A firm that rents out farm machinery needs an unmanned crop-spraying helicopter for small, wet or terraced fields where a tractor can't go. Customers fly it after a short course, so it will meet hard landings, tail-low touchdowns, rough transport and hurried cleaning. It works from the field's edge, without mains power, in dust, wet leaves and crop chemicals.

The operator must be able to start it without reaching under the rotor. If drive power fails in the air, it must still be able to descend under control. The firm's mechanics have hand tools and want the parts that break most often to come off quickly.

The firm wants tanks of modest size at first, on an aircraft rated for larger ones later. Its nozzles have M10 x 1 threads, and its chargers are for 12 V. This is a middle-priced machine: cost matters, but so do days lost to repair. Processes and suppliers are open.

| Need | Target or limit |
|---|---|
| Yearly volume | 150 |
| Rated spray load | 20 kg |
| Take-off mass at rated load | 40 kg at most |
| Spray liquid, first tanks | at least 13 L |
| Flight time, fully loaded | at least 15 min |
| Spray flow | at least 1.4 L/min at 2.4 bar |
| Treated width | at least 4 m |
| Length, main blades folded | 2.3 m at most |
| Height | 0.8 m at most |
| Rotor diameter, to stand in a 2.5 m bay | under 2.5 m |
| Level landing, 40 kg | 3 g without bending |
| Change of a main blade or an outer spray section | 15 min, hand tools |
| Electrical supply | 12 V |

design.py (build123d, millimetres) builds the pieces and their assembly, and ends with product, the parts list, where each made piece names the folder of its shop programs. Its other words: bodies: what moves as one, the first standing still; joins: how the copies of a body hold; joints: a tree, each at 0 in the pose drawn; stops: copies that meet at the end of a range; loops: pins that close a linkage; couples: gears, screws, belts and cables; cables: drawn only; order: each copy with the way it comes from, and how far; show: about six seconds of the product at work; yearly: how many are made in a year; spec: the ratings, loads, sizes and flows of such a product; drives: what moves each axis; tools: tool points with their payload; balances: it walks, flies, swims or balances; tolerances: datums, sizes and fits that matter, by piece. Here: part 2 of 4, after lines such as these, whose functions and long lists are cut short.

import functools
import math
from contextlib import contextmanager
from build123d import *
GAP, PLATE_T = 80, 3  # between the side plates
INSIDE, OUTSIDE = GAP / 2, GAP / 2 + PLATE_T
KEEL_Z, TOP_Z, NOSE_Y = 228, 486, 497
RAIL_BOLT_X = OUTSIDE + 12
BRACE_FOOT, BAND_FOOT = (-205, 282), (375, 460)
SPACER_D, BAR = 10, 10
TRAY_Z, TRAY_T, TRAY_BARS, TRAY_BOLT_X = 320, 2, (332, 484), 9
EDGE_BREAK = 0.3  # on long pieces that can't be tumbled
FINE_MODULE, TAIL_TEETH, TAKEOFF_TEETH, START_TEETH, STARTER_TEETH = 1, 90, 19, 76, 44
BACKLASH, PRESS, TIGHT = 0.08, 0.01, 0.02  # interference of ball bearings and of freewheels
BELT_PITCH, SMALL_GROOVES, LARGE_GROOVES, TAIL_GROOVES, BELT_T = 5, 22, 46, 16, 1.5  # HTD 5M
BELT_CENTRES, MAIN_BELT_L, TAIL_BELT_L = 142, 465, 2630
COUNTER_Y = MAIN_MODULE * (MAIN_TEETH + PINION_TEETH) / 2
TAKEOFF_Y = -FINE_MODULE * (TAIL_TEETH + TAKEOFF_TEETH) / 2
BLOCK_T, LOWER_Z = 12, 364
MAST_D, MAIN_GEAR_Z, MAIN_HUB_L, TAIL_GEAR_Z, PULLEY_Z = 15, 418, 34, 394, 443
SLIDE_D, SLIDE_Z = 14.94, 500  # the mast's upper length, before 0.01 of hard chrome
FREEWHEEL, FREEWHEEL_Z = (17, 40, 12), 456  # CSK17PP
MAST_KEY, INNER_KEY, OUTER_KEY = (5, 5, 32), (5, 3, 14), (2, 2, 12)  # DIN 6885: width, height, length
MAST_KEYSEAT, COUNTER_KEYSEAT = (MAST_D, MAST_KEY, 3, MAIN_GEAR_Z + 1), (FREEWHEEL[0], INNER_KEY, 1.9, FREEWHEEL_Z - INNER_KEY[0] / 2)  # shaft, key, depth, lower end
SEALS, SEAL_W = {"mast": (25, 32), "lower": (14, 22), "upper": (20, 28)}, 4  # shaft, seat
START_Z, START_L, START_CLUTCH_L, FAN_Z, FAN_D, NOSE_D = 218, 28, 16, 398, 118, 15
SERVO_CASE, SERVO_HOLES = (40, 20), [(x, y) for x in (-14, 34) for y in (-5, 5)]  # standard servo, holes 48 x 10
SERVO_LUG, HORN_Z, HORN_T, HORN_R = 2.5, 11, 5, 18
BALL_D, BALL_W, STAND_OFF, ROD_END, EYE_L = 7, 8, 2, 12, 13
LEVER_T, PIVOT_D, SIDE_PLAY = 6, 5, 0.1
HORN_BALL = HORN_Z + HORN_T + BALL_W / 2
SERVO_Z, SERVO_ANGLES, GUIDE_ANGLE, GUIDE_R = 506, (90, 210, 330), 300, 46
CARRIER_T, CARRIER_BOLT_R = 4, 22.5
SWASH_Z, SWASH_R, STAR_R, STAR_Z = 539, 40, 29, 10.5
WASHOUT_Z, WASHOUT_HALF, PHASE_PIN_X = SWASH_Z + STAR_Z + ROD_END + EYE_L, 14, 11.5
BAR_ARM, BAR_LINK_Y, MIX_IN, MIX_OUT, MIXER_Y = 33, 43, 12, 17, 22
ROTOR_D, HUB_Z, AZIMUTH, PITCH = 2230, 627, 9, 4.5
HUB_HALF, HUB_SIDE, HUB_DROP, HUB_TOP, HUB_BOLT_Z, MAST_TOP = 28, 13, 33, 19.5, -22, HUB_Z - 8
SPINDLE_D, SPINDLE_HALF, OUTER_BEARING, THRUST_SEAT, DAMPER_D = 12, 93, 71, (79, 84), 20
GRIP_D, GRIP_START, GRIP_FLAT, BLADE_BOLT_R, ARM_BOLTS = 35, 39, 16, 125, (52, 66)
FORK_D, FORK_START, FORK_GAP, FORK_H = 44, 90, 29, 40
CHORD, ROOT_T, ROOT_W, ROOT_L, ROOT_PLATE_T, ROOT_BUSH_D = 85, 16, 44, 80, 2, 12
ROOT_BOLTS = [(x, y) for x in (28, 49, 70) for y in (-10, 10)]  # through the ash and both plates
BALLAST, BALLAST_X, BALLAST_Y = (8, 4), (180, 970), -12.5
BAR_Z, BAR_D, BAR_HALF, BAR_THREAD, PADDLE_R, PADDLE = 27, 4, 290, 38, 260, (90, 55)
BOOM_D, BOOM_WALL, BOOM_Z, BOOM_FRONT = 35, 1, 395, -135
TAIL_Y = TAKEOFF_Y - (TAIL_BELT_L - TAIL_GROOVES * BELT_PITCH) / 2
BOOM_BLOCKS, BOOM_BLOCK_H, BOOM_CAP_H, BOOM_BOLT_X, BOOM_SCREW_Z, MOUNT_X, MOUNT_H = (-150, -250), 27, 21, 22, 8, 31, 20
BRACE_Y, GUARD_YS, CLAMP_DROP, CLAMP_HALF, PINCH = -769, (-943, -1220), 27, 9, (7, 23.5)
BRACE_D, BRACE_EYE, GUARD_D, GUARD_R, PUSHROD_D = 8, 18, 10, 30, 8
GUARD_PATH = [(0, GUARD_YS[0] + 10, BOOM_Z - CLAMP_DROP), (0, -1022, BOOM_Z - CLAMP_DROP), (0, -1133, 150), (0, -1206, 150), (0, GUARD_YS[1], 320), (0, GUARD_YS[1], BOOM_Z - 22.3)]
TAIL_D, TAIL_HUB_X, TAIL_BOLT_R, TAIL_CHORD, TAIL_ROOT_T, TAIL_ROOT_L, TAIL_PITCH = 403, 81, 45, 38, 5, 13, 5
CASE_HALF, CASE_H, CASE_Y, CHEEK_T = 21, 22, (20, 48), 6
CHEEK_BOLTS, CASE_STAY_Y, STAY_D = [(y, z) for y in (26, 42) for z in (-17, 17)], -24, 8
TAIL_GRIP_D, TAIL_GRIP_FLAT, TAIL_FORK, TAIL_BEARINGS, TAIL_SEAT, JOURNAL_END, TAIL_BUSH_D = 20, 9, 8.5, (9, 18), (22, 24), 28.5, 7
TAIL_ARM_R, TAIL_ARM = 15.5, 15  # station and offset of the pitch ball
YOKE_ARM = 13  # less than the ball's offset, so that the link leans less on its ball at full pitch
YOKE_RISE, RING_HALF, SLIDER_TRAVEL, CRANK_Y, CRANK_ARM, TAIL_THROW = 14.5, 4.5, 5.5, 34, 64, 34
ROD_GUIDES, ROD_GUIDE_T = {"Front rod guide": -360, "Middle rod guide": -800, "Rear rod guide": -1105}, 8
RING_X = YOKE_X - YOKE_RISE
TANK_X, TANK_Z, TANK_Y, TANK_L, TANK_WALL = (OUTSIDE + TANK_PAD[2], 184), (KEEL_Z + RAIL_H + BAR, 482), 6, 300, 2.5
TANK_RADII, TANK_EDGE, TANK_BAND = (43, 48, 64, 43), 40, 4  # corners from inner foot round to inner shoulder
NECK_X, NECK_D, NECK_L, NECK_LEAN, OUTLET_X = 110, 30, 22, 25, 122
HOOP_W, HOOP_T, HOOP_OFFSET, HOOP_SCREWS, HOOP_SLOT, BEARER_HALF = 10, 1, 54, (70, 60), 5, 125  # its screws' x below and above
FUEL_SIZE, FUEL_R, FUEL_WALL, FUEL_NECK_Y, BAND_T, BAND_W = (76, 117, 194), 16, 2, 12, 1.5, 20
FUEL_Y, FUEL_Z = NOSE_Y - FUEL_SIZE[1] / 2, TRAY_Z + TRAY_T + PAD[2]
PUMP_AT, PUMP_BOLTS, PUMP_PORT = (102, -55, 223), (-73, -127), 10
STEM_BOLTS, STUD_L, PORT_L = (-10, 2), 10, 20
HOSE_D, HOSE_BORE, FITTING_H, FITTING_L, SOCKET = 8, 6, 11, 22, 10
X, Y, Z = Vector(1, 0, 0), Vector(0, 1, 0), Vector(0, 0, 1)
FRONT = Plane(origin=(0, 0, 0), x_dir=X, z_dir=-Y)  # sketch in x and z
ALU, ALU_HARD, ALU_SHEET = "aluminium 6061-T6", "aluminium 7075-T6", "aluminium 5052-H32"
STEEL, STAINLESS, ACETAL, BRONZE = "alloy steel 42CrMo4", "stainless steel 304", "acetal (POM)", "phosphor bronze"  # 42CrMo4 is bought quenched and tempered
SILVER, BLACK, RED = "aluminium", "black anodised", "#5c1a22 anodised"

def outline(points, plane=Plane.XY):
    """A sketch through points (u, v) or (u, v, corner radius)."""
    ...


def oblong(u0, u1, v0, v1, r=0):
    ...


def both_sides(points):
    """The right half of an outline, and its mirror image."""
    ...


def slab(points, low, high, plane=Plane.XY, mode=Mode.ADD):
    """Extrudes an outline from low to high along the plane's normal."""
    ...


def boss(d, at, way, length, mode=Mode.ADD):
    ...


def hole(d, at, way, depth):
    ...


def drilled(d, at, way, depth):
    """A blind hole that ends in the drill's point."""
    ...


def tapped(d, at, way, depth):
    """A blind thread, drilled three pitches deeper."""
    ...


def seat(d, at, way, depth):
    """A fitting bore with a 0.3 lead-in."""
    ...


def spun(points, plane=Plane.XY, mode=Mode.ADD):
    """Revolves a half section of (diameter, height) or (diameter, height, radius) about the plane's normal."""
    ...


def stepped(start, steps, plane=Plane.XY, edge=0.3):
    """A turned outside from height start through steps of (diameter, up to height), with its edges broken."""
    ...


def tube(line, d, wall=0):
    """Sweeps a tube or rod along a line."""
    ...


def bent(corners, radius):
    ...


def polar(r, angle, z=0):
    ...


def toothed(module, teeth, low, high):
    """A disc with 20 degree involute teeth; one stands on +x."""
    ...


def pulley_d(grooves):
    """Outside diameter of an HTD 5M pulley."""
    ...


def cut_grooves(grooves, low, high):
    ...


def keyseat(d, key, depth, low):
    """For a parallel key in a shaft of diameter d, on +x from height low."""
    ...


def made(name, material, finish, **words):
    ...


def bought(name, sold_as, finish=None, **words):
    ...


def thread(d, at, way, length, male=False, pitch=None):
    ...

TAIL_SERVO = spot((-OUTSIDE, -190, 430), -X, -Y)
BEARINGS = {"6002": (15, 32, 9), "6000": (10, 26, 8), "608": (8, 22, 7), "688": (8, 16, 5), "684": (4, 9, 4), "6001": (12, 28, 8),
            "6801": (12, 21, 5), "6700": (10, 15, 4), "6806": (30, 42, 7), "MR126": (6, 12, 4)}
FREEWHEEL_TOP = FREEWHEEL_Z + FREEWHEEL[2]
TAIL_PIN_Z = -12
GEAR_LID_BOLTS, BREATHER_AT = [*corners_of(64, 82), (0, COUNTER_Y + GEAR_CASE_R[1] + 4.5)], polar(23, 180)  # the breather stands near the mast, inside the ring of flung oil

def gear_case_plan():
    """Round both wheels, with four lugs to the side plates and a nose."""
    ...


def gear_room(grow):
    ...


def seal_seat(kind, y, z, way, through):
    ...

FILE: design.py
@made("Gear case lid", ALU, SILVER)
def make_gear_case_lid():
    """Located by its spigot, and laid on flange sealant; z = 0 is the case's rim."""
    half = (SEAL_W + 1) / 2
    with BuildPart() as lid:
        extrude(gear_case_plan(), half)
        extrude(gear_room(-0.05), -half)
        spun(oblong(56, 73, -half, 0.5), mode=Mode.SUBTRACT)
        for kind, y in (("mast", 0), ("upper", COUNTER_Y)):
            seal_seat(kind, y, -half, Z, 2 * half)
        for x, y in GEAR_LID_BOLTS:
            hole(3.4, (x, y, 0), Z, half)
        hole(5, BREATHER_AT - Z * half, Z, 2 * half)
    return lid.part


def make_shaft_seal(shaft, outside):
    """Its lip faces +z, and is drawn free."""
    with BuildPart() as seal:
        spun([(shaft + 1.5, 0), (outside, 0), (outside, SEAL_W), (outside - 2, SEAL_W), (outside - 2, 1.2), (shaft + 3, 1.2), (shaft + 2.5, SEAL_W - 0.4), (shaft + 0.6, SEAL_W - 0.4), (shaft - 0.4, SEAL_W - 1.2)])
    return seal.part


@bought("Breather plug", "sintered breather and filler plug M5", "brass", material="brass CW617N", grams=2, threads=[thread(5, (0, 0, 0), -Z, 5, male=True)])
def make_breather_plug():
    with BuildPart() as plug:
        stepped(-5, [(5, 0), (7, 6)])
        hexagon(8, 0, 3.5)
        Hole(1)
    return plug.part


@bought("Freewheel", "sprag freewheel bearing CSK17PP with both keyways, 17 x 40 x 12, 30 N m", "steel", material="bearing steel 100Cr6", grams=70)
def make_freewheel():
    """Ahead of the gears it passes 5.9 x 46/22 = 12.3 N m at full power: a service factor of 2.4."""
    bore, outside, width = FREEWHEEL
    with BuildPart() as ring:
        stepped(0, [(outside, width)])
        hole(bore, (0, 0, 0), Z, width)
        slab(oblong(0, bore / 2 + 1.2, -INNER_KEY[0] / 2, INNER_KEY[0] / 2), 0, width, mode=Mode.SUBTRACT)
        slab(oblong(outside / 2 - 1, outside, -OUTER_KEY[0] / 2, OUTER_KEY[0] / 2), 0, width, mode=Mode.SUBTRACT)
    return ring.part


@made("Freewheel spacer", ALU_HARD, SILVER)
def make_freewheel_spacer():
    with BuildPart() as spacer:
        stepped(0, [(21, 3), (14.5, TOP_Z - BEARINGS["6000"][2] - FREEWHEEL_TOP)])
        Hole(10.1 / 2)
    return spacer.part


@bought("Starter freewheel", "drawn cup roller clutch HF1216, 12 x 18 x 16, 12 N m", "steel", material="bearing steel 100Cr6", grams=11)
def make_starter_freewheel():
    with BuildPart() as ring:
        stepped(0, [(18, START_CLUTCH_L)])
        Hole(12.04 / 2)
    return ring.part


TAIL_FACE, TAIL_GEAR_PIN = (11, 23), 6


@made("Tail gear", ACETAL, "white plastic")
def make_tail_gear():
    """Pinned to the mast, so that the tail is driven in autorotation too."""
    with BuildPart() as gear:
        stepped(0, [(32, TAIL_FACE[0] + 1), (21, MAIN_GEAR_Z - TAIL_GEAR_Z)])
        toothed(FINE_MODULE, TAIL_TEETH, *TAIL_FACE)
        seat(MAST_D, Z * (MAIN_GEAR_Z - TAIL_GEAR_Z), -Z, MAIN_GEAR_Z - TAIL_GEAR_Z)
        hole(4, (-16, 0, TAIL_GEAR_PIN), X, 32)
    return gear.part


@made("Mast", STEEL, "steel")
def make_mast():
    """Ground: full size under the bearings and gears, and less where the swashplate's ball and the washout slide."""
    with BuildPart() as mast:
        stepped(LOWER_Z, [(MAST_D, SLIDE_Z), (SLIDE_D, MAST_TOP)], edge=0.3)
        tapped(6, Z * LOWER_Z, Z, 16)
        keyseat(*MAST_KEYSEAT)
        hole(4, (-MAST_D / 2, 0, TAIL_GEAR_Z + TAIL_GEAR_PIN), X, MAST_D)
        hole(5.1, (0, -MAST_D / 2, HUB_Z + HUB_BOLT_Z), Y, MAST_D)
    return mast.part


@made("Mast collar", ALU_HARD, BLACK)
def make_mast_collar():
    with BuildPart() as collar:
        stepped(0, [(19, 1), (25, 12)])
        seat(MAST_D, Z * 12, -Z, 12)
        hole(4, Z * 8, X, 13)
    return collar.part


@made("End washer", STEEL, "steel")
def make_end_washer():
    """Takes the lift at the foot of the mast, and the blades' pull at the ends of the spindle; one clamps the idler."""
    with BuildPart() as washer:
        stepped(0, [(19, 3)])
        hole(6.4, (0, 0, 0), Z, 3)
    return washer.part


# ======================================================================== Servos, links and swashplate
SERVO = "brushless standard servo 7.4 V, 4 N m stall, 0.10 s per 60 degrees, 5 A peak"
BALL_LINK = "ball link rod end M3 with 7 mm ball"
SWASH_BALL = "spherical plain bearing GE15C, 15 x 26 x 12"


@bought("Servo", SERVO, "black plastic", material="PA6-GF30", grams=76)
def make_servo():
    """z = 0 is the underside of the lugs, z the output's axis."""
    with BuildPart() as servo:
        slab(oblong(-10, SERVO_CASE[0] - 10, -SERVO_CASE[1] / 2, SERVO_CASE[1] / 2, 2), -27, 8)
        slab(oblong(-17.5, 37.5, -9, 9, 2), 0, SERVO_LUG)
        slab(oblong(-8, 18, -8, 8, 7), 8, 10)
        hole(6.1, Z * 10, -Z, 8)
        for x, y in SERVO_HOLES:
            hole(3.4, (x, y, 0), Z, SERVO_LUG)
    return servo.part


@bought("Servo spline", SERVO, "steel", material="steel C45", grams=2, threads=[thread(3, Z * (HORN_Z + 3.5), -Z, 7)])
def make_servo_spline():
    with BuildPart() as spline:
        stepped(2.1, [(6, HORN_Z + 3.5)])
        hole(3, Z * (HORN_Z + 3.5), -Z, 7)
    return spline.part


@bought("Servo horn", "aluminium servo horn, 25-tooth spline, 18 mm", "#a8302c anodised", material=ALU, grams=3, threads=[thread(3, (HORN_R, 0, HORN_T), -Z, HORN_T)])
def make_servo_horn():
    with BuildPart() as horn:
        slab([(-6, -6.5, 5.5), (HORN_R + 4, -3.8, 3.5), (HORN_R + 4, 3.8, 3.5), (-6, 6.5, 5.5)], 0, HORN_T)
        hole(6, (0, 0, 0), Z, 3.5)
        hole(3.2, (0, 0, 0), Z, HORN_T)
        hole(3, X * HORN_R, Z, HORN_T)
    return horn.part


@bought("Servo nut plate", "servo nut plate, two M3 at 10 mm", "stainless steel", material=STAINLESS, threads=[thread(3, Y * y, Z, 3) for _, y in SERVO_HOLES[:2]])
def make_servo_nut_plate():
    with BuildPart() as plate:
        slab(oblong(-3, 3, -8, 8, 2), 0, 3)
        for _, y in SERVO_HOLES[:2]:
            hole(3, Y * y, Z, 3)
    return plate.part


def joint_ball(d, collar, bore):
    with BuildPart() as ball:
        Sphere(d / 2)
        Cylinder(d, BALL_W, mode=Mode.INTERSECT)
        Cylinder(collar / 2, BALL_W)
        Hole(bore / 2)
    return ball.part


@bought("Link ball", BALL_LINK, "steel", material="stainless steel 420", grams=1)
def make_link_ball():
    return joint_ball(BALL_D, 4.4, 3.1)


@bought("Ring ball", "steel pivot ball 7 mm for M3", "steel", material="stainless steel 420", grams=1)
def make_ring_ball():
    return joint_ball(BALL_D, 4.4, 3.1)


@bought("Link socket", BALL_LINK, "black plastic", material="PA6", grams=1, threads=[thread(3, X * ROD_END, -X, 7)])
def make_link_socket():
    with BuildPart() as socket:
        Cylinder(5, 3)
        spun([(0, 4), (2.8, 4), (5.5, 6.5), (5.5, ROD_END), (0, ROD_END)], Plane.YZ)
        Sphere(BALL_D / 2 + 0.03, mode=Mode.SUBTRACT)
        hole(3, X * ROD_END, -X, 7)
    return socket.part


@made("Pivot bush", BRONZE, "bronze")
def make_pivot_bush():
    """Clamped by its screw; a lever turns on it"""
    with BuildPart() as bush:
        stepped(0, [(PIVOT_D - 0.05, LEVER_T + 2 * SIDE_PLAY), (7.5, LEVER_T + 1.5)], edge=0.2)
        hole(3.1, (0, 0, 0), Z, LEVER_T + 1.5)
    return bush.part


@made("Link eye", ALU_HARD, SILVER)
def make_link_eye():
    """The hinged half of a radius link"""
    with BuildPart() as eye:
        slab([(-4.5, -4.8, 4), (EYE_L, -3), (EYE_L, 3), (-4.5, 4.8, 4)], -LEVER_T / 2, LEVER_T / 2)
        seat(PIVOT_D, Z * LEVER_T / 2, -Z, LEVER_T)
        tapped(3, X * EYE_L, -X, 7)
    return eye.part


SERVO_R = SWASH_R + STAND_OFF + BALL_W / 2 - HORN_R
GUIDE_BOLTS, KEYHOLE, ROLLER_NECK = (9, 18), 23, (6, -2.3, 2.3)
KEEPER_R, SWASH_GROOVE = 24.3, (28.6, -5.1, -3.5)  # DIN 471 groove for a 30 mm shaft


@made("Servo carrier", ALU, BLACK)
def make_servo_carrier():
    """Holds the top mast bearing down; its posts take three servos at 120 degrees and the swashplate's guide"""
    face, axis = HORN_BALL - SERVO_LUG, SERVO_Z - TOP_Z
    with BuildPart() as carrier:
        with BuildSketch() as base:
            Circle(29)
            for angle in SERVO_ANGLES:
                add(Rot(Z=angle) * outline(oblong(0, SERVO_R + 39, face - 8, face + 1, 2)))
            add(Rot(Z=GUIDE_ANGLE) * outline(oblong(0, GUIDE_R + 3, -7, 7, 2)))
            fillet([v for v in base.vertices() if abs(Vector(v).length - 29) < 0.01], 4.2)
        extrude(amount=CARRIER_T)
        hole(27, (0, 0, 0), Z, CARRIER_T)
        for angle in SERVO_ANGLES:
            turned = Plane.XY.rotated((0, 0, angle))
            for start in (SERVO_R - 17.7, SERVO_R + 30.2):
                slab(oblong(start, start + 7.5, face - 7, face, 1), CARRIER_T, axis + 9, turned)
            for x, y in SERVO_HOLES:
                hole(3, turned.from_local_coords((SERVO_R + x, face, axis + y)), -turned.y_dir, 7)
            hole(4.5, polar(CARRIER_BOLT_R, angle), Z, CARRIER_T)
        slab(oblong(GUIDE_R - 7, GUIDE_R, -5, 5, 1), CARRIER_T, axis + 9, Plane.XY.rotated((0, 0, GUIDE_ANGLE)))
        for z in GUIDE_BOLTS:
            hole(3, polar(GUIDE_R, GUIDE_ANGLE, z), polar(-1, GUIDE_ANGLE), 7)
    return carrier.part


@made("Swash guide", "phenolic laminate", "black plastic")
def make_swash_guide():
    middle = SWASH_Z - TOP_Z
    with BuildPart() as guide:
        slab(both_sides([(8, CARRIER_T), (8, middle + 22, 7)]), 0, 3)
        slab(oblong(-3.2, 3.2, middle - KEYHOLE, middle + 18, 3), 0, 3, mode=Mode.SUBTRACT)
        hole(9.6, Y * (middle - KEYHOLE), Z, 3)
        for z in GUIDE_BOLTS:
            hole(3.4, Y * z, Z, 3)
    return guide.part


@made("Guide roller", ACETAL, "black plastic")
def make_guide_roller():
    """Rolls in the guide's slot, and slides on the swashplate's pin as that tilts"""
    neck, low, high = ROLLER_NECK
    with BuildPart() as roller:
        stepped(low - 1.5, [(9, low), (neck, high), (9, high + 1.5)], edge=0)
        Hole(4.1 / 2)
    return roller.part


@bought("Swash ball", SWASH_BALL, "steel", material="bearing steel 100Cr6", grams=13)
def make_swash_ball():
    with BuildPart() as ball:
        Sphere(11)
        Cylinder(12, 12, mode=Mode.INTERSECT)
        Hole(MAST_D / 2)
    return ball.part


@bought("Swash socket", SWASH_BALL, "steel", material="bearing steel 100Cr6", grams=12)
def make_swash_socket():
    with BuildPart() as socket:
        Cylinder(13, 9)
        Sphere(11.03, mode=Mode.SUBTRACT)
    return socket.part


def star(r, arms, low, high, webs=()):
    """A disc with arms 9 wide, each given as (angle, reach)."""
    with BuildSketch(Plane.XY.offset(low)) as plan:
        Circle(r)
        for web in webs:
            add(web)
        for angle, reach in arms:
            Rectangle(reach, 9, rotation=angle, align=(Align.MIN, Align.CENTER))
        fillet([v for v in plan.vertices() if abs(math.hypot(v.X, v.Y) - r) < 0.01 and abs(v.Y) > 0.01], 3.2)
    extrude(plan.sketch, high - low)


@made("Lower swash ring", ALU_HARD, BLACK)
def make_lower_swash_ring():
    half = (SERVO_ANGLES[2] - GUIDE_ANGLE) / 2
    crotch, side = 4.5 / math.sin(math.radians(half)), polar(15, half)
    web = Rot(Z=GUIDE_ANGLE + half) * outline([(0, 0), (crotch + side.X, -side.Y), (crotch, 0, 3.2), (crotch + side.X, side.Y)])
    with BuildPart() as ring:
        star(25, [*((a, SWASH_R) for a in SERVO_ANGLES), (GUIDE_ANGLE, 35)], -4.5, 3.5, [web])
        seat(42 - PRESS, Z * 3.5, -Z, 7)
        hole(39, Z * -4.5, Z, 1)
        for angle in SERVO_ANGLES:
            tapped(3, polar(SWASH_R, angle), polar(-1, angle), 8)
            hole(3, polar(KEEPER_R, angle, -4.5), Z, 8)  # a screw and wide washer keep the bearing in
        hole(4, (0, 0, 0), polar(1, GUIDE_ANGLE), SWASH_R)
    return ring.part


@made("Upper swash ring", ALU_HARD, BLACK)
def make_upper_swash_ring():
    """A retaining ring under the bearing holds it to the lower ring."""
    groove, low, high = SWASH_GROOVE
    with BuildPart() as ring:
        stepped(low - 2.1, [(30, low), (groove, high), (30, 3.5), (33, STAR_Z - 3.5)], edge=0)
        star(17.5, [(90 * k, STAR_R) for k in range(4)], STAR_Z - 3.5, STAR_Z + 4.5)
        chamfer(ring.edges().sort_by(Axis.Z)[0], 0.3)
        seat(26 - TIGHT, Z * (STAR_Z + 4.5), -Z, 9)  # it tilts in the plane of its four balls
        Hole(12)
        for k in range(4):
            tapped(3, polar(STAR_R, 90 * k, STAR_Z), polar(-1, 90 * k), 8)
    return ring.part


@made("Washout base", BRONZE, "bronze")
def make_washout_base():
    """Slides on the mast; two pins from the hub drive it"""
    with BuildPart() as base:
        slab(oblong(-15, 15, -WASHOUT_HALF, WASHOUT_HALF, 9), -6, 6)
        seat(MAST_D, Z * 6, -Z, 12)
        for s in (-1, 1):
            hole(3.1, (s * PHASE_PIN_X, 0, -6), Z, 12)
            hole(3, Y * s * WASHOUT_HALF, Y * -s, 8)
    return base.part


RADIUS_X, BAR_FACE = STAR_R + BALL_W / 2, BAR_ARM - BALL_W / 2 - STAND_OFF


@made("Washout arm", ALU_HARD, SILVER)
def make_washout_arm():
    """Passes the swashplate's tilt, but not its lift, to the stabiliser bar."""
    near, far = -WASHOUT_HALF - SIDE_PLAY, -LEVER_T / 2 - SIDE_PLAY
    with BuildPart() as arm:
        slab([(-BAR_FACE, near, 6), (-BAR_FACE, -BAR_LINK_Y - 4, 1), (LEVER_T - BAR_FACE, -BAR_LINK_Y - 4, 1), (LEVER_T - BAR_FACE, near - LEVER_T, 3.2),
              (17, near - LEVER_T, 6), (29, far - 7, 4), (RADIUS_X + 4, far - 7, 1), (RADIUS_X + 4, far, 1), (26, far, 4), (15, near, 4)], -4.5, 4.5)
        seat(PIVOT_D, Y * (near - LEVER_T), Y, LEVER_T)
        hole(3, (-BAR_FACE, -BAR_LINK_Y, 0), X, LEVER_T)
        hole(3, (RADIUS_X, far, 0), -Y, 7)
    return arm.part


# ======================================================================== Main rotor
SEESAW_HALF, SEESAW_END, MIX_BALL_Y = 8, 14, MIXER_Y + SIDE_PLAY + LEVER_T + STAND_OFF + BALL_W / 2


@made("Rotor hub", ALU_HARD, SILVER)
def make_rotor_hub():
    ear = SEESAW_HALF + SIDE_PLAY
    with BuildPart() as hub:
        slab(oblong(-HUB_SIDE, HUB_SIDE, -HUB_DROP, HUB_TOP, 3), -15, 15, Plane.YZ)
        boss(25, X * -HUB_HALF, X, 2 * HUB_HALF)
        for start in (ear, -ear - LEVER_T):
            slab(both_sides([(9.5, HUB_TOP - 1), (9.5, HUB_TOP), (6, HUB_TOP, 3.2), (6, BAR_Z + 6, 5.9)]), start, start + LEVER_T, Plane.YZ)
        hole(SPINDLE_D + 2, X * -HUB_HALF, X, 2 * HUB_HALF)
        seat(SLIDE_D + 0.03, Z * -HUB_DROP, Z, MAST_TOP - HUB_Z + HUB_DROP)
        hole(5.1, (0, -HUB_SIDE, HUB_BOLT_Z), Y, 2 * HUB_SIDE)
        for s in (-1, 1):
            seat(DAMPER_D, X * s * HUB_HALF, X * -s, 10)  # for the damper
            hole(PIVOT_D, (s * ear, 0, BAR_Z), X * s, LEVER_T)
            drilled(3, (s * PHASE_PIN_X, 0, -HUB_DROP), Z, 10)
    return hub.part


@bought("Damper", "rotor head damper bush 12 x 20 x 10, 90 Shore", "black rubber", material="rubber NBR", grams=2)
def make_damper():
    with BuildPart() as damper:
        stepped(0, [(DAMPER_D, 10)], edge=0.8)
        hole(SPINDLE_D, (0, 0, 0), Z, 10)
    return damper.part


@made("Spindle", STEEL, "steel")
def make_spindle():
    with BuildPart() as spindle:
        stepped(-SPINDLE_HALF, [(SPINDLE_D, SPINDLE_HALF)])
        for s in (-1, 1):
            tapped(6, Z * s * SPINDLE_HALF, Z * -s, 16)
    return spindle.part


def spacer_ring(bore, outside, length):
    with BuildPart() as ring:
        stepped(0, [(outside, length)], edge=0.2)
        hole(bore, (0, 0, 0), Z, length)
    return ring.part


@made("Spindle shim", STEEL, "steel")
def make_spindle_shim():
    return spacer_ring(SPINDLE_D + 0.1, 15, GRIP_START - HUB_HALF)


@made("Thrust seat", STEEL, "steel")
def make_thrust_seat():
    """Backs the thrust bearing under its balls, and bears on the outer ring of the radial bearing behind it"""
    with BuildPart() as ring:
        stepped(0, [(28, THRUST_SEAT[1] - THRUST_SEAT[0])], edge=0.2)
        Hole(6.5)
        hole(22, (0, 0, 0), Z, 0.5)
    return ring.part


@made("Blade grip", ALU_HARD, BLACK)
def make_blade_grip():
    """Along x from the mast: two radial bearings 32 apart, a thrust bearing, then a fork that is wider than their bore, so that its cheeks are solid."""
    end, (_, outer, width) = BLADE_BOLT_R + 15, BEARINGS["6001"]
    with BuildPart() as grip:
        spun([(0, GRIP_START), (GRIP_D - 2, GRIP_START), (GRIP_D, GRIP_START + 1), (GRIP_D, FORK_START - 4), (FORK_D, FORK_START + 16), (FORK_D, end - 1), (FORK_D - 2, end), (0, end)], Plane.YZ)
        hole(20, X * GRIP_START, X, 40)  # between the bearing seats
        seat(outer - PRESS, X * GRIP_START, X, width)
        hole(outer - PRESS, X * OUTER_BEARING, X, width)
        hole(outer + 0.5, X * (THRUST_SEAT[0] - 0.5), X, 80)
        slab(oblong(FORK_START, end + 10, -FORK_GAP / 2, FORK_GAP / 2, 8), -FORK_D, FORK_D, FRONT, Mode.SUBTRACT)
        slab(oblong(0, end, -FORK_D, -GRIP_FLAT), -FORK_D, FORK_D, mode=Mode.SUBTRACT)
        for s in (-1, 1):
            slab(oblong(FORK_START, end + 1, s * FORK_H / 2, s * FORK_D), -FORK_D, FORK_D, FRONT, Mode.SUBTRACT)
        hole(8.1, (BLADE_BOLT_R, 0, -FORK_H / 2), Z, FORK_H)
        for x in ARM_BOLTS:
            hole(3, (x, -GRIP_FLAT, 0), Y, 8)
    return grip.part


@made("Drag disc", ACETAL, "black plastic")
def make_drag_disc():
    """Fills the fork on each side of the blade's root, and takes the bolt's squeeze"""
    return spacer_ring(ROOT_BUSH_D + 0.1, 27, (FORK_GAP - ROOT_T) / 2)


@made("Pitch arm", ALU_HARD, BLACK)
def make_pitch_arm():
    with BuildPart() as arm:
        slab(oblong(-5, ARM_BOLTS[1] + 5, -MIXER_Y, -GRIP_FLAT, 1), -4.5, 4.5)
        hole(3, Y * -MIXER_Y, Y, LEVER_T)
        for x in ARM_BOLTS:
            hole(3.2, (x, -GRIP_FLAT, 0), -Y, LEVER_T)
    return arm.part


@made("Mixing lever", ALU_HARD, SILVER)
def make_mixing_lever():
    with BuildPart() as lever:
        slab([(-MIX_IN - 4, -3.5, 3), (0, -5.2, 10), (MIX_OUT + 4, -3.5, 3), (MIX_OUT + 4, 3.5, 3), (0, 5.2, 10), (-MIX_IN - 4, 3.5, 3)], -LEVER_T / 2, LEVER_T / 2)
        seat(PIVOT_D, Z * LEVER_T / 2, -Z, LEVER_T)
        for x in (-MIX_IN, MIX_OUT):
            hole(3, (x, 0, -LEVER_T / 2), Z, LEVER_T)
    return lever.part


@made("Seesaw", ALU_HARD, BLACK)
def make_seesaw():
    side = MIX_OUT - BALL_W / 2
    half = [(side - LEVER_T, -SEESAW_END, 1.6), (side - LEVER_T, -MIX_BALL_Y - 4, 1), (side, -MIX_BALL_Y - 4, 1), (side, -9.5, 2), (SEESAW_HALF, -9.5, 1.6), (SEESAW_HALF, SEESAW_END, 1)]
    with BuildPart() as seesaw:
        slab([*half, *((-x, -y, r) for x, y, r in half)], -6, 6)
        hole(6.5, Y * -SEESAW_END, Y, 2 * SEESAW_END)
        for s in (-1, 1):
            hole(9 - PRESS, Y * s * SEESAW_END, Y * -s, 4)
            hole(3, X * s * SEESAW_HALF, X * -s, SEESAW_HALF)
            hole(3, (s * side, -s * MIX_BALL_Y, 0), X * -s, LEVER_T)
    return seesaw.part


@made("Stabiliser bar", STAINLESS, "stainless steel", threads=[thread(BAR_D, Y * s * BAR_HALF, Y * -s, BAR_THREAD, male=True) for s in (-1, 1)])
def make_stabiliser_bar():
    with BuildPart() as bar:
        boss(BAR_D, Y * -BAR_HALF, Y, 2 * BAR_HALF)
    return bar.part


@made("Bar arm", ALU_HARD, SILVER)
def make_bar_arm():
    """Cranked back, so that its ball lies on the seesaw's axis and teetering doesn't feather the paddles."""
    with BuildPart() as arm:
        slab([(-5, -5.4, 4.5), (BAR_FACE - LEVER_T, -3.5), (BAR_FACE, -3.5), (BAR_FACE, 3.5), (BAR_FACE - LEVER_T, 3.5), (-5, 5.4, 4.5)], 1.5, 1.5 + LEVER_T)
        slab(oblong(BAR_FACE - LEVER_T, BAR_FACE, -3.5, 3.5), -SEESAW_END - 4, 1.5)
        boss(5.6, (0, 0, 0), Z, 1.5)
        hole(BAR_D + 0.1, (0, 0, 0), Z, 1.5 + LEVER_T)
        hole(3, (BAR_FACE, 0, -SEESAW_END), -X, LEVER_T)
        hole(3, (0, 0, 1.5 + LEVER_T / 2), -Y, 6)
    return arm.part


def aerofoil(x, chord, thick, trailing, lead=0.27):
    """A symmetric NACA section across x, nose toward -y, with lead of its chord ahead of the axis."""
    half = lambda u: 5 * thick * (0.2969 * u ** 0.5 - 0.126 * u - 0.3516 * u ** 2 + 0.2843 * u ** 3 - 0.1036 * u ** 4) + trailing * u / 2
    top, bottom = [[Vector(x, (u - lead) * chord, s * half(u)) for u in (0.02, 0.05, 0.1, 0.2, 0.3, 0.5, 0.75, 1)] for s in (1, -1)]
    nose = Edge.make_three_point_arc(bottom[0], (x, -lead * chord, 0), top[0])
    return Face(Wire([Edge.make_spline(top), Edge.make_line(top[-1], bottom[-1]), Edge.make_spline(bottom[::-1]), nose]))


def root_outline(w, length):
    return [(-0.45 * w, -w / 2, 0.45 * w), (length, -w / 2), (length, w / 2), (-0.45 * w, w / 2, 0.45 * w)]


def blade(length, chord, thick, trailing, root_w, root_l, root_t, bore):
    """A flat root round the bolt that blends into a constant aerofoil."""
    root = Face(Wire.make_polygon([(root_l, y * root_w / 2, z * root_t / 2) for y, z in ((-1, 1), (1, 1), (1, -1), (-1, -1))]))
    with BuildPart() as part:
        slab(root_outline(root_w, root_l), -root_t / 2, root_t / 2)
        loft([root, aerofoil(root_l + chord, chord, thick, trailing), aerofoil(length, chord, thick, trailing)], ruled=True)
        hole(bore, Z * -root_t / 2, Z, root_t)
    return part.part


GROOVE_R = BALLAST[0] / 2 + 0.15
GROOVE = oblong(BALLAST_X[0] - GROOVE_R, BALLAST_X[1] + GROOVE_R, BALLAST_Y - GROOVE_R, BALLAST_Y + GROOVE_R, GROOVE_R)


def main_blade_skin():
    return blade(ROTOR_D / 2 - BLADE_BOLT_R, CHORD, 11.5, 1.2, ROOT_W, ROOT_L, ROOT_T - 2 * ROOT_PLATE_T, ROOT_BUSH_D + 0.2)


@made("Main blade", "ash", "#8d9794 paint")
def make_main_blade():
    with BuildPart() as wood:
        add(main_blade_skin())
        slab(GROOVE, -ROOT_T, BALLAST[1] / 2, mode=Mode.SUBTRACT)
        for x, y in ROOT_BOLTS:
            hole(4.2, (x, y, -ROOT_T / 2), Z, ROOT_T)
    return wood.part


@made("Blade nose weight", "brass C360", "brass")
def make_blade_nose_weight():
    """Brings the blade's centre of gravity forward to a third of its chord, against flutter; its 2.8 kN ask 0.2 MPa of the epoxy on the bare groove"""
    with BuildPart() as bar:
        slab(oblong(*BALLAST_X, -BALLAST[0] / 2, BALLAST[0] / 2), -BALLAST[1] / 2, BALLAST[1] / 2)
    return bar.part


@bought("Groove filler", "filled epoxy resin", "#8d9794 paint", material="epoxy resin", grams=22)
def make_groove_filler():
    with BuildPart() as filler:
        add(main_blade_skin())
        slab(GROOVE, -ROOT_T, BALLAST[1] / 2, mode=Mode.INTERSECT)
        slab(oblong(*BALLAST_X, -CHORD, 0), -BALLAST[1] / 2, ROOT_T, mode=Mode.SUBTRACT)
    return filler.part


@made("Root plate", ALU_HARD, "#8d9794 anodised")
def make_root_plate():
    """Its anodised face is bonded to the bare ash, and six bolts alone would bear the 8 kN that the pair takes to the bush"""
    with BuildPart() as plate:
        slab(root_outline(ROOT_W, ROOT_L), 0, ROOT_PLATE_T)
        hole(ROOT_BUSH_D + 0.2, (0, 0, 0), Z, ROOT_PLATE_T)
        for x, y in ROOT_BOLTS:
            hole(4.2, (x, y, 0), Z, ROOT_PLATE_T)
    return plate.part


ROOT_BUSH_L, TAIL_BUSH_L = FORK_GAP - 1, 9.5


@made("Root bush", STEEL, "steel")
def make_root_bush():
    """Reaches through the drag discs, so that the bolt is hardly bent"""
    return spacer_ring(8.1, ROOT_BUSH_D, ROOT_BUSH_L)


@made("Paddle", "ASA", "#3a403e plastic")
def make_paddle():
    with BuildPart() as paddle:
        extrude(aerofoil(0, PADDLE[1], 9, 1.4), PADDLE[0], dir=X)
        drilled(BAR_D + 0.2, (0, 0, 0), X, BAR_THREAD - 6)
        hole(4.95, (0, 0, 0), X, 8)  # for a heat-set insert
    return paddle.part


# ======================================================================== Tail
CASE_PIN_Y = sum(CASE_Y) / 2


@made("Tail boom", ALU, "#eceef0 paint")
def make_tail_boom():
    with BuildPart() as boom:
        tube(Edge.make_line(Y * (TAIL_Y + CASE_Y[0]), Y * BOOM_FRONT), BOOM_D, BOOM_WALL)
        hole(4.2, Y * (TAIL_Y + CASE_PIN_Y), Z, BOOM_D)
    return boom.part


@made("Boom block", ALU, SILVER)
def make_boom_block():
    """The fixed half of a split clamp between the side plates."""
    with BuildPart() as block:
        slab(oblong(-INSIDE, INSIDE, 0.5, BOOM_BLOCK_H), -8, 8)
        hole(BOOM_D, Z * -8, Z, 16)
        for s in (-1, 1):
            tapped(4, (s * BOOM_BOLT_X, 0.5, 0), Y, 10)
            tapped(4, (s * INSIDE, BOOM_SCREW_Z, 0), X * -s, 11)
            tapped(4, (s * MOUNT_X, BOOM_BLOCK_H, 0), -Y, 10)
    return block.part


@made("Boom block cap", ALU, SILVER)
def make_boom_block_cap():
    """Stands 1 short of its block; it is drawn up from below before the side plates are screwed to it"""
    with BuildPart() as cap:
        slab(both_sides([(BOOM_BOLT_X + 4, -BOOM_CAP_H), (INSIDE, -BOOM_SCREW_Z - 4), (INSIDE, -0.5)]), -8, 8)
        hole(BOOM_D, Z * -8, Z, 16)
        for s in (-1, 1):
            hole(4.5, X * s * BOOM_BOLT_X, -Y, BOOM_CAP_H)
            tapped(4, (s * INSIDE, -BOOM_SCREW_Z, 0), X * -s, 11)
    return cap.part


@made("Boom clamp", ALU, BLACK)
def make_boom_clamp():
    """A slit ring with its pinch screw on top and a fork below."""
    top = BOOM_D / 2 + 9.5
    with BuildPart() as clamp:
        with BuildSketch() as ring:
            Circle(BOOM_D / 2 + 3)
            add(outline(oblong(-CLAMP_HALF, CLAMP_HALF, -CLAMP_DROP - 6, 0)))
            add(outline(oblong(-PINCH[0], PINCH[0], 0, top)))
            fillet([v for v in ring.vertices() if 1 < abs(v.Y) < BOOM_D / 2 + 3], 1.7)
            Circle(BOOM_D / 2, mode=Mode.SUBTRACT)
            add(outline(oblong(-GUARD_D / 2, GUARD_D / 2, -40, -BOOM_D / 2 - 3, 1.7)), mode=Mode.SUBTRACT)
            add(outline(oblong(-1.4, 1.4, 0, top)), mode=Mode.SUBTRACT)
        extrude(amount=7, both=True)
        hole(4.2, (-CLAMP_HALF, -CLAMP_DROP, 0), X, 2 * CLAMP_HALF)
        hole(3.4, Y * PINCH[1], X, PINCH[0])
        hole(3, Y * PINCH[1], -X, PINCH[0])
    return clamp.part


made("Rear boom clamp", ALU, SILVER)(make_boom_clamp)


@made("Guard socket", ACETAL, "black plastic")
def make_guard_socket():
    """Straddles the rear clamp's ears and steadies the guard's upright."""
    with BuildPart() as socket:
        slab(both_sides([(13, -15, 3), (13, 7, 1), (CLAMP_HALF, 7), (CLAMP_HALF, -8, 1.6)]), -9, 9)
        hole(GUARD_D + 0.2, Y * -15, Y, 8)
        hole(4.2, X * -13, X, 26)
    return socket.part


@made("Tail guard", ALU, "#eceef0 paint")
def make_tail_guard():
    with BuildPart() as guard:
        tube(bent(GUARD_PATH, GUARD_R), GUARD_D, 1)
        for y in GUARD_YS:
            hole(4.2, (-GUARD_D, y, BOOM_Z - CLAMP_DROP), X, 2 * GUARD_D)
    return guard.part


BRACE_END = "rod end, 4 mm eye, M5 male shank"
BRACE_EYES = (Vector(OUTSIDE + BALL_W / 2, *BRACE_FOOT), Vector(CLAMP_HALF + BALL_W / 2, BRACE_Y, BOOM_Z - CLAMP_DROP))
BRACE_L = (BRACE_EYES[1] - BRACE_EYES[0]).length - 2 * BRACE_EYE


@made("Tail brace", ALU, BLACK)
def make_tail_brace():
    with BuildPart() as brace:
        tube(Edge.make_line((0, 0, 0), Z * BRACE_L), BRACE_D, 2)
        hole(5, (0, 0, 0), Z, 14)
        hole(5, Z * BRACE_L, -Z, 14)
    return brace.part


@bought("Brace end", BRACE_END, "steel", material=STAINLESS, grams=7, threads=[thread(5, X * BRACE_EYE, X, 12, male=True)])
def make_brace_end():
    with BuildPart() as end:
        Cylinder(6.5, 4.5)
        spun([(0, 5), (4, 5), (7, 10), (7, BRACE_EYE), (5, BRACE_EYE), (5, BRACE_EYE + 12), (0, BRACE_EYE + 12)], Plane.YZ)
        Sphere(4.53, mode=Mode.SUBTRACT)
    return end.part


@bought("Brace ball", BRACE_END, "steel", material=STAINLESS, grams=2)
def make_brace_ball():
    return joint_ball(9, 6, 4.1)


@bought("Tail belt", f"toothed belt HTD {TAIL_BELT_L}-5M-9", "black rubber", material="rubber CR", grams=90)
def make_tail_belt():
    """Twisted a quarter turn: the left run leaves the take-off pulley for the top of the tail pulley"""
    r, width = pulley_d(TAIL_GROOVES) / 2 + BELT_T / 2, 9
    section = lambda at, angle: outline(oblong(-BELT_T / 2, BELT_T / 2, -width / 2, width / 2), Plane(at, x_dir=X.rotate(Axis.Y, angle), z_dir=Y))
    with BuildPart() as belt:
        revolve(section((-r, TAKEOFF_Y, 0), 0), Axis(Y * TAKEOFF_Y, -Z), 180)
        for s in (-1, 1):
            front, rear = Vector(s * r, TAKEOFF_Y, 0), Vector(0, TAIL_Y, -s * r)
            loft([section(front + (rear - front) * (k / 6), 15 * k) for k in range(7)])
        revolve(section((0, TAIL_Y, r), 90), Axis(Y * TAIL_Y, X), 180)
    return belt.part


@made("Tail pulley", ALU_HARD, SILVER)
def make_tail_pulley():
    with BuildPart() as pulley:
        stepped(-17, [(16, -7), (29, -5.5), (pulley_d(TAIL_GROOVES), 5.5), (16.06, 8.5)])
        cut_grooves(TAIL_GROOVES, -5.5, 5.5)
        seat(10, Z * 8.5, -Z, 25.5)
        hole(3, (-8, 0, TAIL_PIN_Z), X, 16)
    return pulley.part


@made("Pulley flange", ALU_HARD, SILVER)
def make_pulley_flange():
    with BuildPart() as flange:
        stepped(0, [(29, 3)])
        seat(16, (0, 0, 0), Z, 3)
    return flange.part


@made("Tail block", ALU, RED)
def make_tail_block():
    """Bonded and pinned on the boom's end."""
    with BuildPart() as block:
        slab(oblong(-CASE_HALF, CASE_HALF, -CASE_H, CASE_H, 1), -CASE_Y[1], -CASE_Y[0], FRONT)
        seat(BOOM_D + 0.1, Y * CASE_Y[1], -Y, CASE_Y[1] - CASE_Y[0])
        hole(4, (0, CASE_PIN_Y, CASE_H), -Z, 8)
        for s in (-1, 1):
            for y, z in CHEEK_BOLTS:
                tapped(3, (s * CASE_HALF, y, z), X * -s, 8)
    return block.part


@made("Tail cheek", ALU, RED)
def make_tail_cheek():
    with BuildPart() as cheek:
        slab([(CASE_Y[1], -CASE_H, 2), (CASE_Y[1], CASE_H, 2), (-31, CASE_H, 21), (-31, -CASE_H, 21)], 0, CHEEK_T)
        seat(16 - PRESS, (0, 0, 0), Z, 5)
        hole(13, (0, 0, 0), Z, CHEEK_T)
        for y, z in [*CHEEK_BOLTS, (CASE_STAY_Y, 0)]:
            hole(3.4, (y, z, 0), Z, CHEEK_T)
    return cheek.part


@made("Tail stay", ALU, RED)
def make_tail_stay():
    with BuildPart() as stay:
        stepped(-CASE_HALF, [(STAY_D, CASE_HALF)])
        for s in (-1, 1):
            tapped(3, Z * s * CASE_HALF, Z * -s, 8)
    return stay.part


BRACKET_X = (CASE_HALF + CHEEK_T, CASE_HALF + CHEEK_T + 17)


@made("Bellcrank bracket", ALU, RED)
def make_bellcrank_bracket():
    """Shares the right cheek's two lower screws"""
    with BuildPart() as bracket:
        slab(oblong(*BRACKET_X, CASE_Y[0] + 2, CASE_Y[1] - 2, 1), -CASE_H, -CASE_H + 10)
        hole(3, (RING_X, CRANK_Y, -CASE_H), Z, 10)
        for y, z in CHEEK_BOLTS[::2]:
            hole(3.4, (BRACKET_X[0], y, z), X, 17)
    return bracket.part


@made("Bellcrank", ALU_HARD, SILVER)
def make_bellcrank():
    with BuildPart() as crank:
        slab([(6, 5.5, 5), (-CRANK_ARM - 4, 3.5, 3), (-CRANK_ARM - 4, -3.5, 3), (-6, -5.5, 6), (-6, -CRANK_Y - 6, 5.5), (6, -CRANK_Y - 6, 5.5)], -LEVER_T / 2, LEVER_T / 2)
        seat(PIVOT_D, Z * LEVER_T / 2, -Z, LEVER_T)
        hole(BALL_D + 0.1, (0, -CRANK_Y, -LEVER_T / 2), Z, LEVER_T)
        hole(3, (-CRANK_ARM, 0, -LEVER_T / 2), Z, LEVER_T)
    return crank.part


CRANK_Z = -CASE_H - SIDE_PLAY - LEVER_T / 2
PUSHROD_ENDS = ((TAIL_SERVO * Pos(0, -HORN_R, HORN_BALL)).position, Vector(RING_X - CRANK_ARM, TAIL_Y + CRANK_Y, BOOM_Z + CRANK_Z - LEVER_T / 2 - BALL_W / 2))
PUSHROD_L = (PUSHROD_ENDS[1] - PUSHROD_ENDS[0]).length - 2 * ROD_END


@made("Tail pushrod", ALU, SILVER)
def make_tail_pushrod():
    with BuildPart() as rod:
        boss(PUSHROD_D, (0, 0, 0), Z, PUSHROD_L)
        tapped(3, (0, 0, 0), Z, 8)
        tapped(3, Z * PUSHROD_L, -Z, 8)
    return rod.part


def pushrod_at(y, horn):
    """Where the pushrod passes y, across and above the boom's axis, with the servo's horn turned by so many degrees."""
    push = HORN_R * math.sin(math.radians(horn))
    front = PUSHROD_ENDS[0] + (0, push, HORN_R - math.sqrt(HORN_R ** 2 - push ** 2))
    rear = PUSHROD_ENDS[1] + (CRANK_ARM - math.sqrt(CRANK_ARM ** 2 - push ** 2), push, 0)
    rod = front + (rear - front) * ((y - front.Y) / (rear.Y - front.Y))
    return Vector(rod.X, rod.Z - BOOM_Z)

def rod_guide(y):
    """A slit ring on the boom with an eye that just takes in the pushrod's sway; three leave it a free span of 440, which buckles at 700 N."""
    sway = [pushrod_at(y, horn) for horn in (-TAIL_THROW, 0, TAIL_THROW)]
    eye, rim, top = sum(sway, Vector()) / 3, BOOM_D / 2 + 3, BOOM_D / 2 + 9.5
    with BuildPart() as guide:
        with BuildSketch() as plan:
            Circle(rim)
            add(outline(oblong(-PINCH[0], PINCH[0], 0, top)))
            add(Rot(Z=math.degrees(math.atan2(-eye.X, eye.Y))) * outline(both_sides([(3, 0), (9, eye.length + 8.5, 7.5)])))
            fillet([v for v in plan.vertices() if abs(Vector(v).length - rim) < 0.01 and v.X < rim - 1], 1.7)
            Circle(BOOM_D / 2, mode=Mode.SUBTRACT)
            add(outline(oblong(-1.4, 1.4, 0, top)), mode=Mode.SUBTRACT)
            add(Face(Wire.make_polygon(sway).offset_2d(PUSHROD_D / 2 + 0.45)), mode=Mode.SUBTRACT)
        extrude(amount=ROD_GUIDE_T / 2, both=True)
        hole(3.4, (-PINCH[0], PINCH[1], 0), X, 2 * PINCH[0])
    return guide.part


@made("Front rod guide", ACETAL, "#a8302c plastic")
def make_front_rod_guide():
    return rod_guide(ROD_GUIDES["Front rod guide"])


@made("Middle rod guide", ACETAL, "black plastic")
def make_middle_rod_guide():
    return rod_guide(ROD_GUIDES["Middle rod guide"])


@made("Rear rod guide", ACETAL, "#a8302c plastic")
def make_rear_rod_guide():
    return rod_guide(ROD_GUIDES["Rear rod guide"])


@made("Tail shaft", STEEL, "steel")
def make_tail_shaft():
    with BuildPart() as shaft:
        stepped(-CASE_HALF - CHEEK_T, [(8, -CASE_HALF), (10, CASE_HALF), (8, TAIL_HUB_X + 7)])
        hole(3, (-5, 0, TAIL_PIN_Z), X, 10)
        hole(3, (0, -5, TAIL_HUB_X), Y, 10)
    return shaft.part


@made("Tail hub", STEEL, "steel")
def make_tail_hub():
    """Both journals in one piece, along z; cross-pinned on the shaft"""
    with BuildPart() as hub:
        stepped(-JOURNAL_END, [(6, -TAIL_BEARINGS[0]), (7.4, -8), (14, 8), (7.4, TAIL_BEARINGS[0]), (6, JOURNAL_END)], edge=0.2)
        hole(8, X * -8, X, 16)
        hole(3, Y * -8, Y, 16)
        for s in (-1, 1):
            tapped(4, Z * s * JOURNAL_END, Z * -s, 8.5)
    return hub.part


@made("Tail grip", ALU_HARD, BLACK)
def make_tail_grip():
    end, r = TAIL_BOLT_R + 7, TAIL_GRIP_D / 2
    with BuildPart() as grip:
        stepped(TAIL_BEARINGS[0], [(TAIL_GRIP_D, end)], Plane.YZ, edge=0.5)
        hole(9.8, (0, 0, 0), X, end)
        seat(12 - PRESS, X * TAIL_BEARINGS[0], X, 4)
        hole(12 - PRESS, X * TAIL_BEARINGS[1], X, end)
        slab(oblong(32.5, end + 5, -TAIL_ROOT_T / 2, TAIL_ROOT_T / 2, 1.6), -12, 12, FRONT, Mode.SUBTRACT)
        slab(oblong(0, end, TAIL_GRIP_FLAT, 12), -r, r, mode=Mode.SUBTRACT)
        for s in (-1, 1):
            slab([(33, s * (r + 0.2)), (39, s * TAIL_FORK, 6), (end + 1, s * TAIL_FORK), (end + 1, s * 12), (33, s * 12)], -12, 12, FRONT, Mode.SUBTRACT)
        hole(4.1, (TAIL_BOLT_R, 0, -r), Z, TAIL_GRIP_D)
        hole(3, X * TAIL_ARM_R, Y, r)
    return grip.part


@made("Tail thrust seat", STEEL, "steel")
def make_tail_thrust_seat():
    return spacer_ring(8.6, 11.9, TAIL_SEAT[1] - TAIL_SEAT[0])


@bought("Ball spacer", "steel spacer 3.2 x 5 x 2", "steel", material=STAINLESS, grams=0.2)
def make_ball_spacer():
    return spacer_ring(3.2, 5, STAND_OFF)


@made("Tail blade", "phenolic laminate", "#c4cac6 paint")
def make_tail_blade():
    return blade(TAIL_D / 2 - TAIL_BOLT_R, TAIL_CHORD, 3.4, 1, 24, TAIL_ROOT_L, TAIL_ROOT_T, TAIL_BUSH_D + 0.1)


@made("Tail root bush", STEEL, "steel")
def make_tail_root_bush():
    return spacer_ring(4.1, TAIL_BUSH_D, TAIL_BUSH_L)


SLEEVE_GROOVE = (9.6, YOKE_RISE + 3, YOKE_RISE + 4.1)  # DIN 471 for a 10 mm shaft


@made("Pitch sleeve", BRONZE, "bronze")
def make_pitch_sleeve():
    """z = 0 is the middle of its bearings. Its ends stop it, on the shaft's bearing and on the hub; a retaining ring holds the yoke"""
    inner, outer = CASE_HALF + BEARINGS["688"][2] + SLIDER_TRAVEL - RING_X, TAIL_HUB_X - 7 - SLIDER_TRAVEL - RING_X
    groove, low, high = SLEEVE_GROOVE
    with BuildPart() as sleeve:
        stepped(inner, [(10, -RING_HALF - 1.5), (11.5, -RING_HALF), (10, outer)], edge=0.2)
        spun(oblong(groove, 11, low, high), mode=Mode.SUBTRACT)
        Hole(8.03 / 2)
    return sleeve.part


@made("Pitch yoke", ALU_HARD, SILVER)
def make_pitch_yoke():
    face = TAIL_ARM_R - LEVER_T / 2 - SIDE_PLAY
    half = [(face, -2, 5), (face, YOKE_ARM + 4, 1), (face - 7, YOKE_ARM + 4, 1), (face - 7, 8, 3.2), (-6, 8, 5)]
    with BuildPart() as yoke:
        slab([*half, *((-x, -y, r) for x, y, r in half)], -3, 3)
        boss(11.5, (0, 0, 0), -Z, YOKE_RISE - RING_HALF)
        seat(10.03, Z * (RING_HALF - YOKE_RISE), Z, YOKE_RISE)
        for s in (-1, 1):
            hole(3, (s * face, s * YOKE_ARM, 0), X * -s, 7)
    return yoke.part


RING_DROP = -CRANK_Z - BALL_W / 2


@made("Pitch ring", ALU_HARD, SILVER)
def make_pitch_ring():
    with BuildPart() as ring:
        slab(both_sides([(3, -RING_DROP), (10, -5, 10), (10, 10, 9.9)]), -RING_HALF, RING_HALF)
        for s in (-1, 1):  # the rib between its bearings takes push and pull
            seat(15 - PRESS, Z * s * RING_HALF, Z * -s, 4)
        Hole(6.5)
        tapped(3, Y * -RING_DROP, Y, 7)
    return ring.part


# ======================================================================== Tanks and spray gear
NECK = Plane((NECK_X, 0, TANK_Z[1] - 2), x_dir=Y, z_dir=Z.rotate(Axis.Y, NECK_LEAN))
NECK_THREAD, FILLER_L, PORT_SPIGOT, TANK_FLOOR = 15, 18, 14, TANK_Z[0] - TANK_BAND


def tank_body(wall):
    """The right tank's skin, or with a wall its inside. A raised band between the hoops locates it."""
    def section(grow):
        corners = oblong(TANK_X[0] + wall, TANK_X[1] + grow, TANK_Z[0] - grow, TANK_Z[1] + grow)
        return [(x, z, r + grow) for (x, z, _), r in zip(corners, TANK_RADII)]
    band = HOOP_OFFSET - HOOP_W / 2 - 0.4 * wall
    with BuildPart() as body:
        slab(section(-wall), wall - TANK_L / 2, TANK_L / 2 - wall, FRONT)
        ends = body.edges().group_by(Axis.Y)
        fillet(ends[0] + ends[-1], TANK_EDGE - wall)
        loft([outline(section(g - wall), FRONT.offset(y)) for y, g in ((-band, 0), (TANK_BAND - band, TANK_BAND), (band - TANK_BAND, TANK_BAND), (band, 0))], ruled=True)
        boss(NECK_D - 2 * wall, NECK.origin - NECK.z_dir * 10, NECK.z_dir, NECK_L + 10 - wall)
        fillet([e for e in body.edges().filter_by(GeomType.ELLIPSE) if (e.arc_center - NECK.origin).length < 10], 3 + wall)
    return body.part


@made("Spray tank", "HDPE", "#f1f0f6 plastic")
def make_spray_tank():
    with BuildPart() as tank:
        add(tank_body(0))
        add(tank_body(TANK_WALL), mode=Mode.SUBTRACT)
        hole(NECK_D - 2 * TANK_WALL, NECK.origin + NECK.z_dir * NECK_L, -NECK.z_dir, 5)
        hole(PORT_SPIGOT, (OUTLET_X, 0, TANK_FLOOR), Z, 5)
    return tank.part


@bought("Filler neck", "HDPE spin-weld filler neck, male thread 30 x 3", "#f1f0f6 plastic", material="HDPE", threads=[thread(NECK_D, Z * FILLER_L, -Z, NECK_THREAD, male=True, pitch=3)])
def make_filler_neck():
    with BuildPart() as neck:
        stepped(-5, [(NECK_D - 2 * TANK_WALL, 0), (NECK_D, FILLER_L)])
        Hole(11)
    return neck.part


@bought("Tank cap", "vented screw cap 30 x 3 with seal", "black plastic", material="PP", grams=8, threads=[thread(NECK_D, (0, 0, 0), -Z, NECK_THREAD, pitch=3)])
def make_tank_cap():
    with BuildPart() as cap:
        stepped(-NECK_THREAD, [(37, 9)], edge=1.5)
        hole(NECK_D, (0, 0, 0), -Z, NECK_THREAD)
        hole(1.5, (0, 0, 0), Z, 9)
        for k in range(16):
            hole(3, polar(19.2, 22.5 * k, -NECK_THREAD), Z, 24)
    return cap.part


@made("Tank port", "HDPE", "#f1f0f6 plastic")
def make_tank_port():
    """Spin-welded under the tank, M10 x 1; flush with the floor of the sump, so that the tank drains through it"""
    with BuildPart() as port:
        stepped(-TANK_WALL, [(PORT_SPIGOT - 0.2, 0), (26, 3), (20, PORT_L - TANK_WALL)])
        Hole(5)
    return port.part


HOOP_ENDS, HOOP_RADII = (HOOP_SCREWS[0] - HOOP_SLOT - 7, HOOP_SCREWS[1] - 7), (TANK_RADII[1] + BAR, TANK_RADII[2])


@made("Tank hoop", STAINLESS, "stainless steel")
def make_tank_hoop():
    """A round-edged strap from the post round the tank to the underside of its bearer, where a slot takes up the tank's scatter; both screws face outward."""
    def face(grow):
        low, high, out = TANK_Z[0] - BAR - grow, TANK_Z[1] + grow, TANK_X[1] + grow
        return [(HOOP_ENDS[0], low), (out, low, HOOP_RADII[0] + grow), (out, high, HOOP_RADII[1] + grow), (HOOP_ENDS[1], high)]
    reach = HOOP_SLOT + 2.25
    with BuildPart() as hoop:
        slab([*face(HOOP_T), *reversed(face(0))], -HOOP_W / 2, HOOP_W / 2, FRONT)
        fillet([e for e in hoop.edges() if e.length > HOOP_W + 1], EDGE_BREAK)
        slab(oblong(HOOP_SCREWS[0] - reach, HOOP_SCREWS[0] + reach, -2.25, 2.25, 2.25), KEEL_Z, TANK_Z[0], mode=Mode.SUBTRACT)
        hole(4.5, (HOOP_SCREWS[1], 0, TANK_Z[1]), Z, HOOP_T)
    return hoop.part


@made("Tank bearer", ALU, SILVER)
def make_tank_bearer():
    """Lies across both rails, and both tanks stand on it: 24 MPa at their rated load"""
    with BuildPart() as bar:
        Box(2 * BEARER_HALF, BAR, BAR)
        for s in (-1, 1):
            hole(4.5, (s * TRAY_BOLT_X, 0, BAR / 2), -Z, BAR)
            hole(4, (s * HOOP_SCREWS[0], 0, BAR / 2), -Z, BAR)
    return bar.part


@made("Hoop post", ALU, SILVER)
def make_hoop_post():
    with BuildPart() as post:
        slab(oblong(OUTSIDE, HOOP_SCREWS[1] + 6, -BAR / 2, BAR / 2), -BAR / 2, BAR / 2)
        tapped(4, X * OUTSIDE, X, 10.5)
        hole(4, (HOOP_SCREWS[1], 0, BAR / 2), -Z, BAR)
    return post.part


FUEL_NECK = (26, 10)


def fuel_body(wall):
    with BuildPart() as body:
        with Locations(Z * wall):
            Box(*(size - 2 * wall for size in FUEL_SIZE), align=(Align.CENTER, Align.CENTER, Align.MIN))
        fillet(body.edges(), FUEL_R - wall)
        top = BAND_FOOT[1] - BAND_W / 2 - FUEL_Z  # a bead under the band keeps the tank down
        loft([outline(oblong(k - 20, 20 - k, top - 16 + k, top - k), FRONT.offset(wall - FUEL_SIZE[1] / 2 - rise)) for rise in (0, 3) for k in [rise + 0.4 * wall]])
        boss(FUEL_NECK[0] - 2 * wall, (0, FUEL_NECK_Y, FUEL_SIZE[2] - 5), Z, FUEL_NECK[1] + 5 - wall)
    return body.part


@made("Fuel tank", "HDPE", "#e3e8dc plastic")
def make_fuel_tank():
    with BuildPart() as tank:
        add(fuel_body(0))
        add(fuel_body(FUEL_WALL), mode=Mode.SUBTRACT)
        hole(20, (0, FUEL_NECK_Y, FUEL_SIZE[2] + FUEL_NECK[1]), -Z, 5)
    return tank.part


@bought("Fuel stopper", "expanding fuel tank stopper 20 mm with pick-up, vent and capped filler tube", "#c9ccd0 rubber", material="rubber NBR", grams=22)
def make_fuel_stopper():
    with BuildPart() as stopper:
        stepped(-10, [(20, 0), (26, 3)])
        for angle, length in ((270, 185), (30, 14), (150, 14)):
            boss(4, polar(5.5, angle, 11), -Z, 11 + length)
            hole(3, polar(5.5, angle, 11), -Z, 11 + length)
        boss(6, polar(5.5, 30, 5), Z, 8)
    return stopper.part


BAND_R, BAND_END = 15, BAND_FOOT[0] - 9


@made("Fuel tank band", ALU_SHEET, BLACK)
def make_fuel_tank_band():
    with BuildPart() as band:
        outer = both_sides([(OUTSIDE + BAND_T, BAND_END), (OUTSIDE + BAND_T, NOSE_Y + BAND_T, BAND_R + BAND_T)])
        inner = both_sides([(-OUTSIDE, BAND_END), (-OUTSIDE, NOSE_Y, BAND_R)])
        slab([*outer, *inner], -BAND_W / 2, BAND_W / 2)
        hole(4.5, (-GAP, BAND_FOOT[0], 0), X, 2 * GAP)
    return band.part


@bought("Pump", "diaphragm pump 12 V 18 W, 0.8 L/min at 2.5 bar, FKM valves and bypass, rubber-mounted foot", "#4a1c26 plastic", material="PP", grams=260)
def make_pump():
    foot = RAIL_BOLT_X - PUMP_AT[0]
    with BuildPart() as pump:
        slab(oblong(-19, 19, -19, 19, 8), 0, 30, FRONT)
        stepped(30, [(35, 84), (12, 88)], FRONT, edge=1.5)
        slab(oblong(foot - 7, -10, PUMP_BOLTS[1] - PUMP_AT[1] - 7, PUMP_BOLTS[0] - PUMP_AT[1] + 7, 5), -5, 5)
        for s in (-1, 1):
            boss(13, X * s * PUMP_PORT, Y, 14)
            hole(HOSE_D, (s * PUMP_PORT, 14, 0), -Y, SOCKET)
            hole(HOSE_BORE, (s * PUMP_PORT, 14, 0), -Y, 26)
        hole(28, Y * -10, -Y, 6)
        for y in PUMP_BOLTS:
            hole(4.5, (foot, y - PUMP_AT[1], -5), Z, 10)
    return pump.part


def hexagon(across, low, high):
    slab([tuple(polar(across / math.sqrt(3), 60 * k))[:2] for k in range(6)], low, high)


def fitting(sides, stud=STUD_L):
    """Push-in fitting for 8 mm hose on an M10 x 1 stud, with a captive seal under its hexagon."""
    with BuildPart() as part:
        stepped(-stud, [(10, 0), (11, FITTING_H)], edge=0)
        hexagon(14, 0, 4)
        back = [(14, -14), (12, 14)] if len(sides) > 1 else [(12, 14)]
        stepped(-FITTING_L if len(sides) > 1 else -7, [*back, (14, FITTING_L)], Plane(Z * FITTING_H, z_dir=X), edge=0.6)
        hole(5, Z * -stud, Z, FITTING_H + stud)
        for s in sides:
            hole(HOSE_D, (s * FITTING_L, 0, FITTING_H), X * -s, SOCKET)
            hole(HOSE_BORE, (s * FITTING_L, 0, FITTING_H), X * -s, FITTING_L + 4)
    return part.part


STUD = [thread(10, (0, 0, 0), -Z, STUD_L, male=True)]


@bought("Hose tee", "push-in swivel branch tee 8 mm, M10 x 1, FKM seals", "black plastic", material=ACETAL, grams=14, threads=STUD)
def make_hose_tee():
    return fitting((-1, 1))


@bought("Hose elbow", "push-in swivel elbow 8 mm, M10 x 1, FKM seals", "black plastic", material=ACETAL, grams=10, threads=STUD)
def make_hose_elbow():
    return fitting((1,))


@bought("Strainer elbow", "push-in tank outlet elbow 8 mm, M10 x 1, with 50 mesh strainer", "black plastic", material=ACETAL, grams=12,
        threads=[thread(10, (0, 0, 0), -Z, PORT_L, male=True)])
def make_strainer_elbow():
    return fitting((1,), PORT_L)
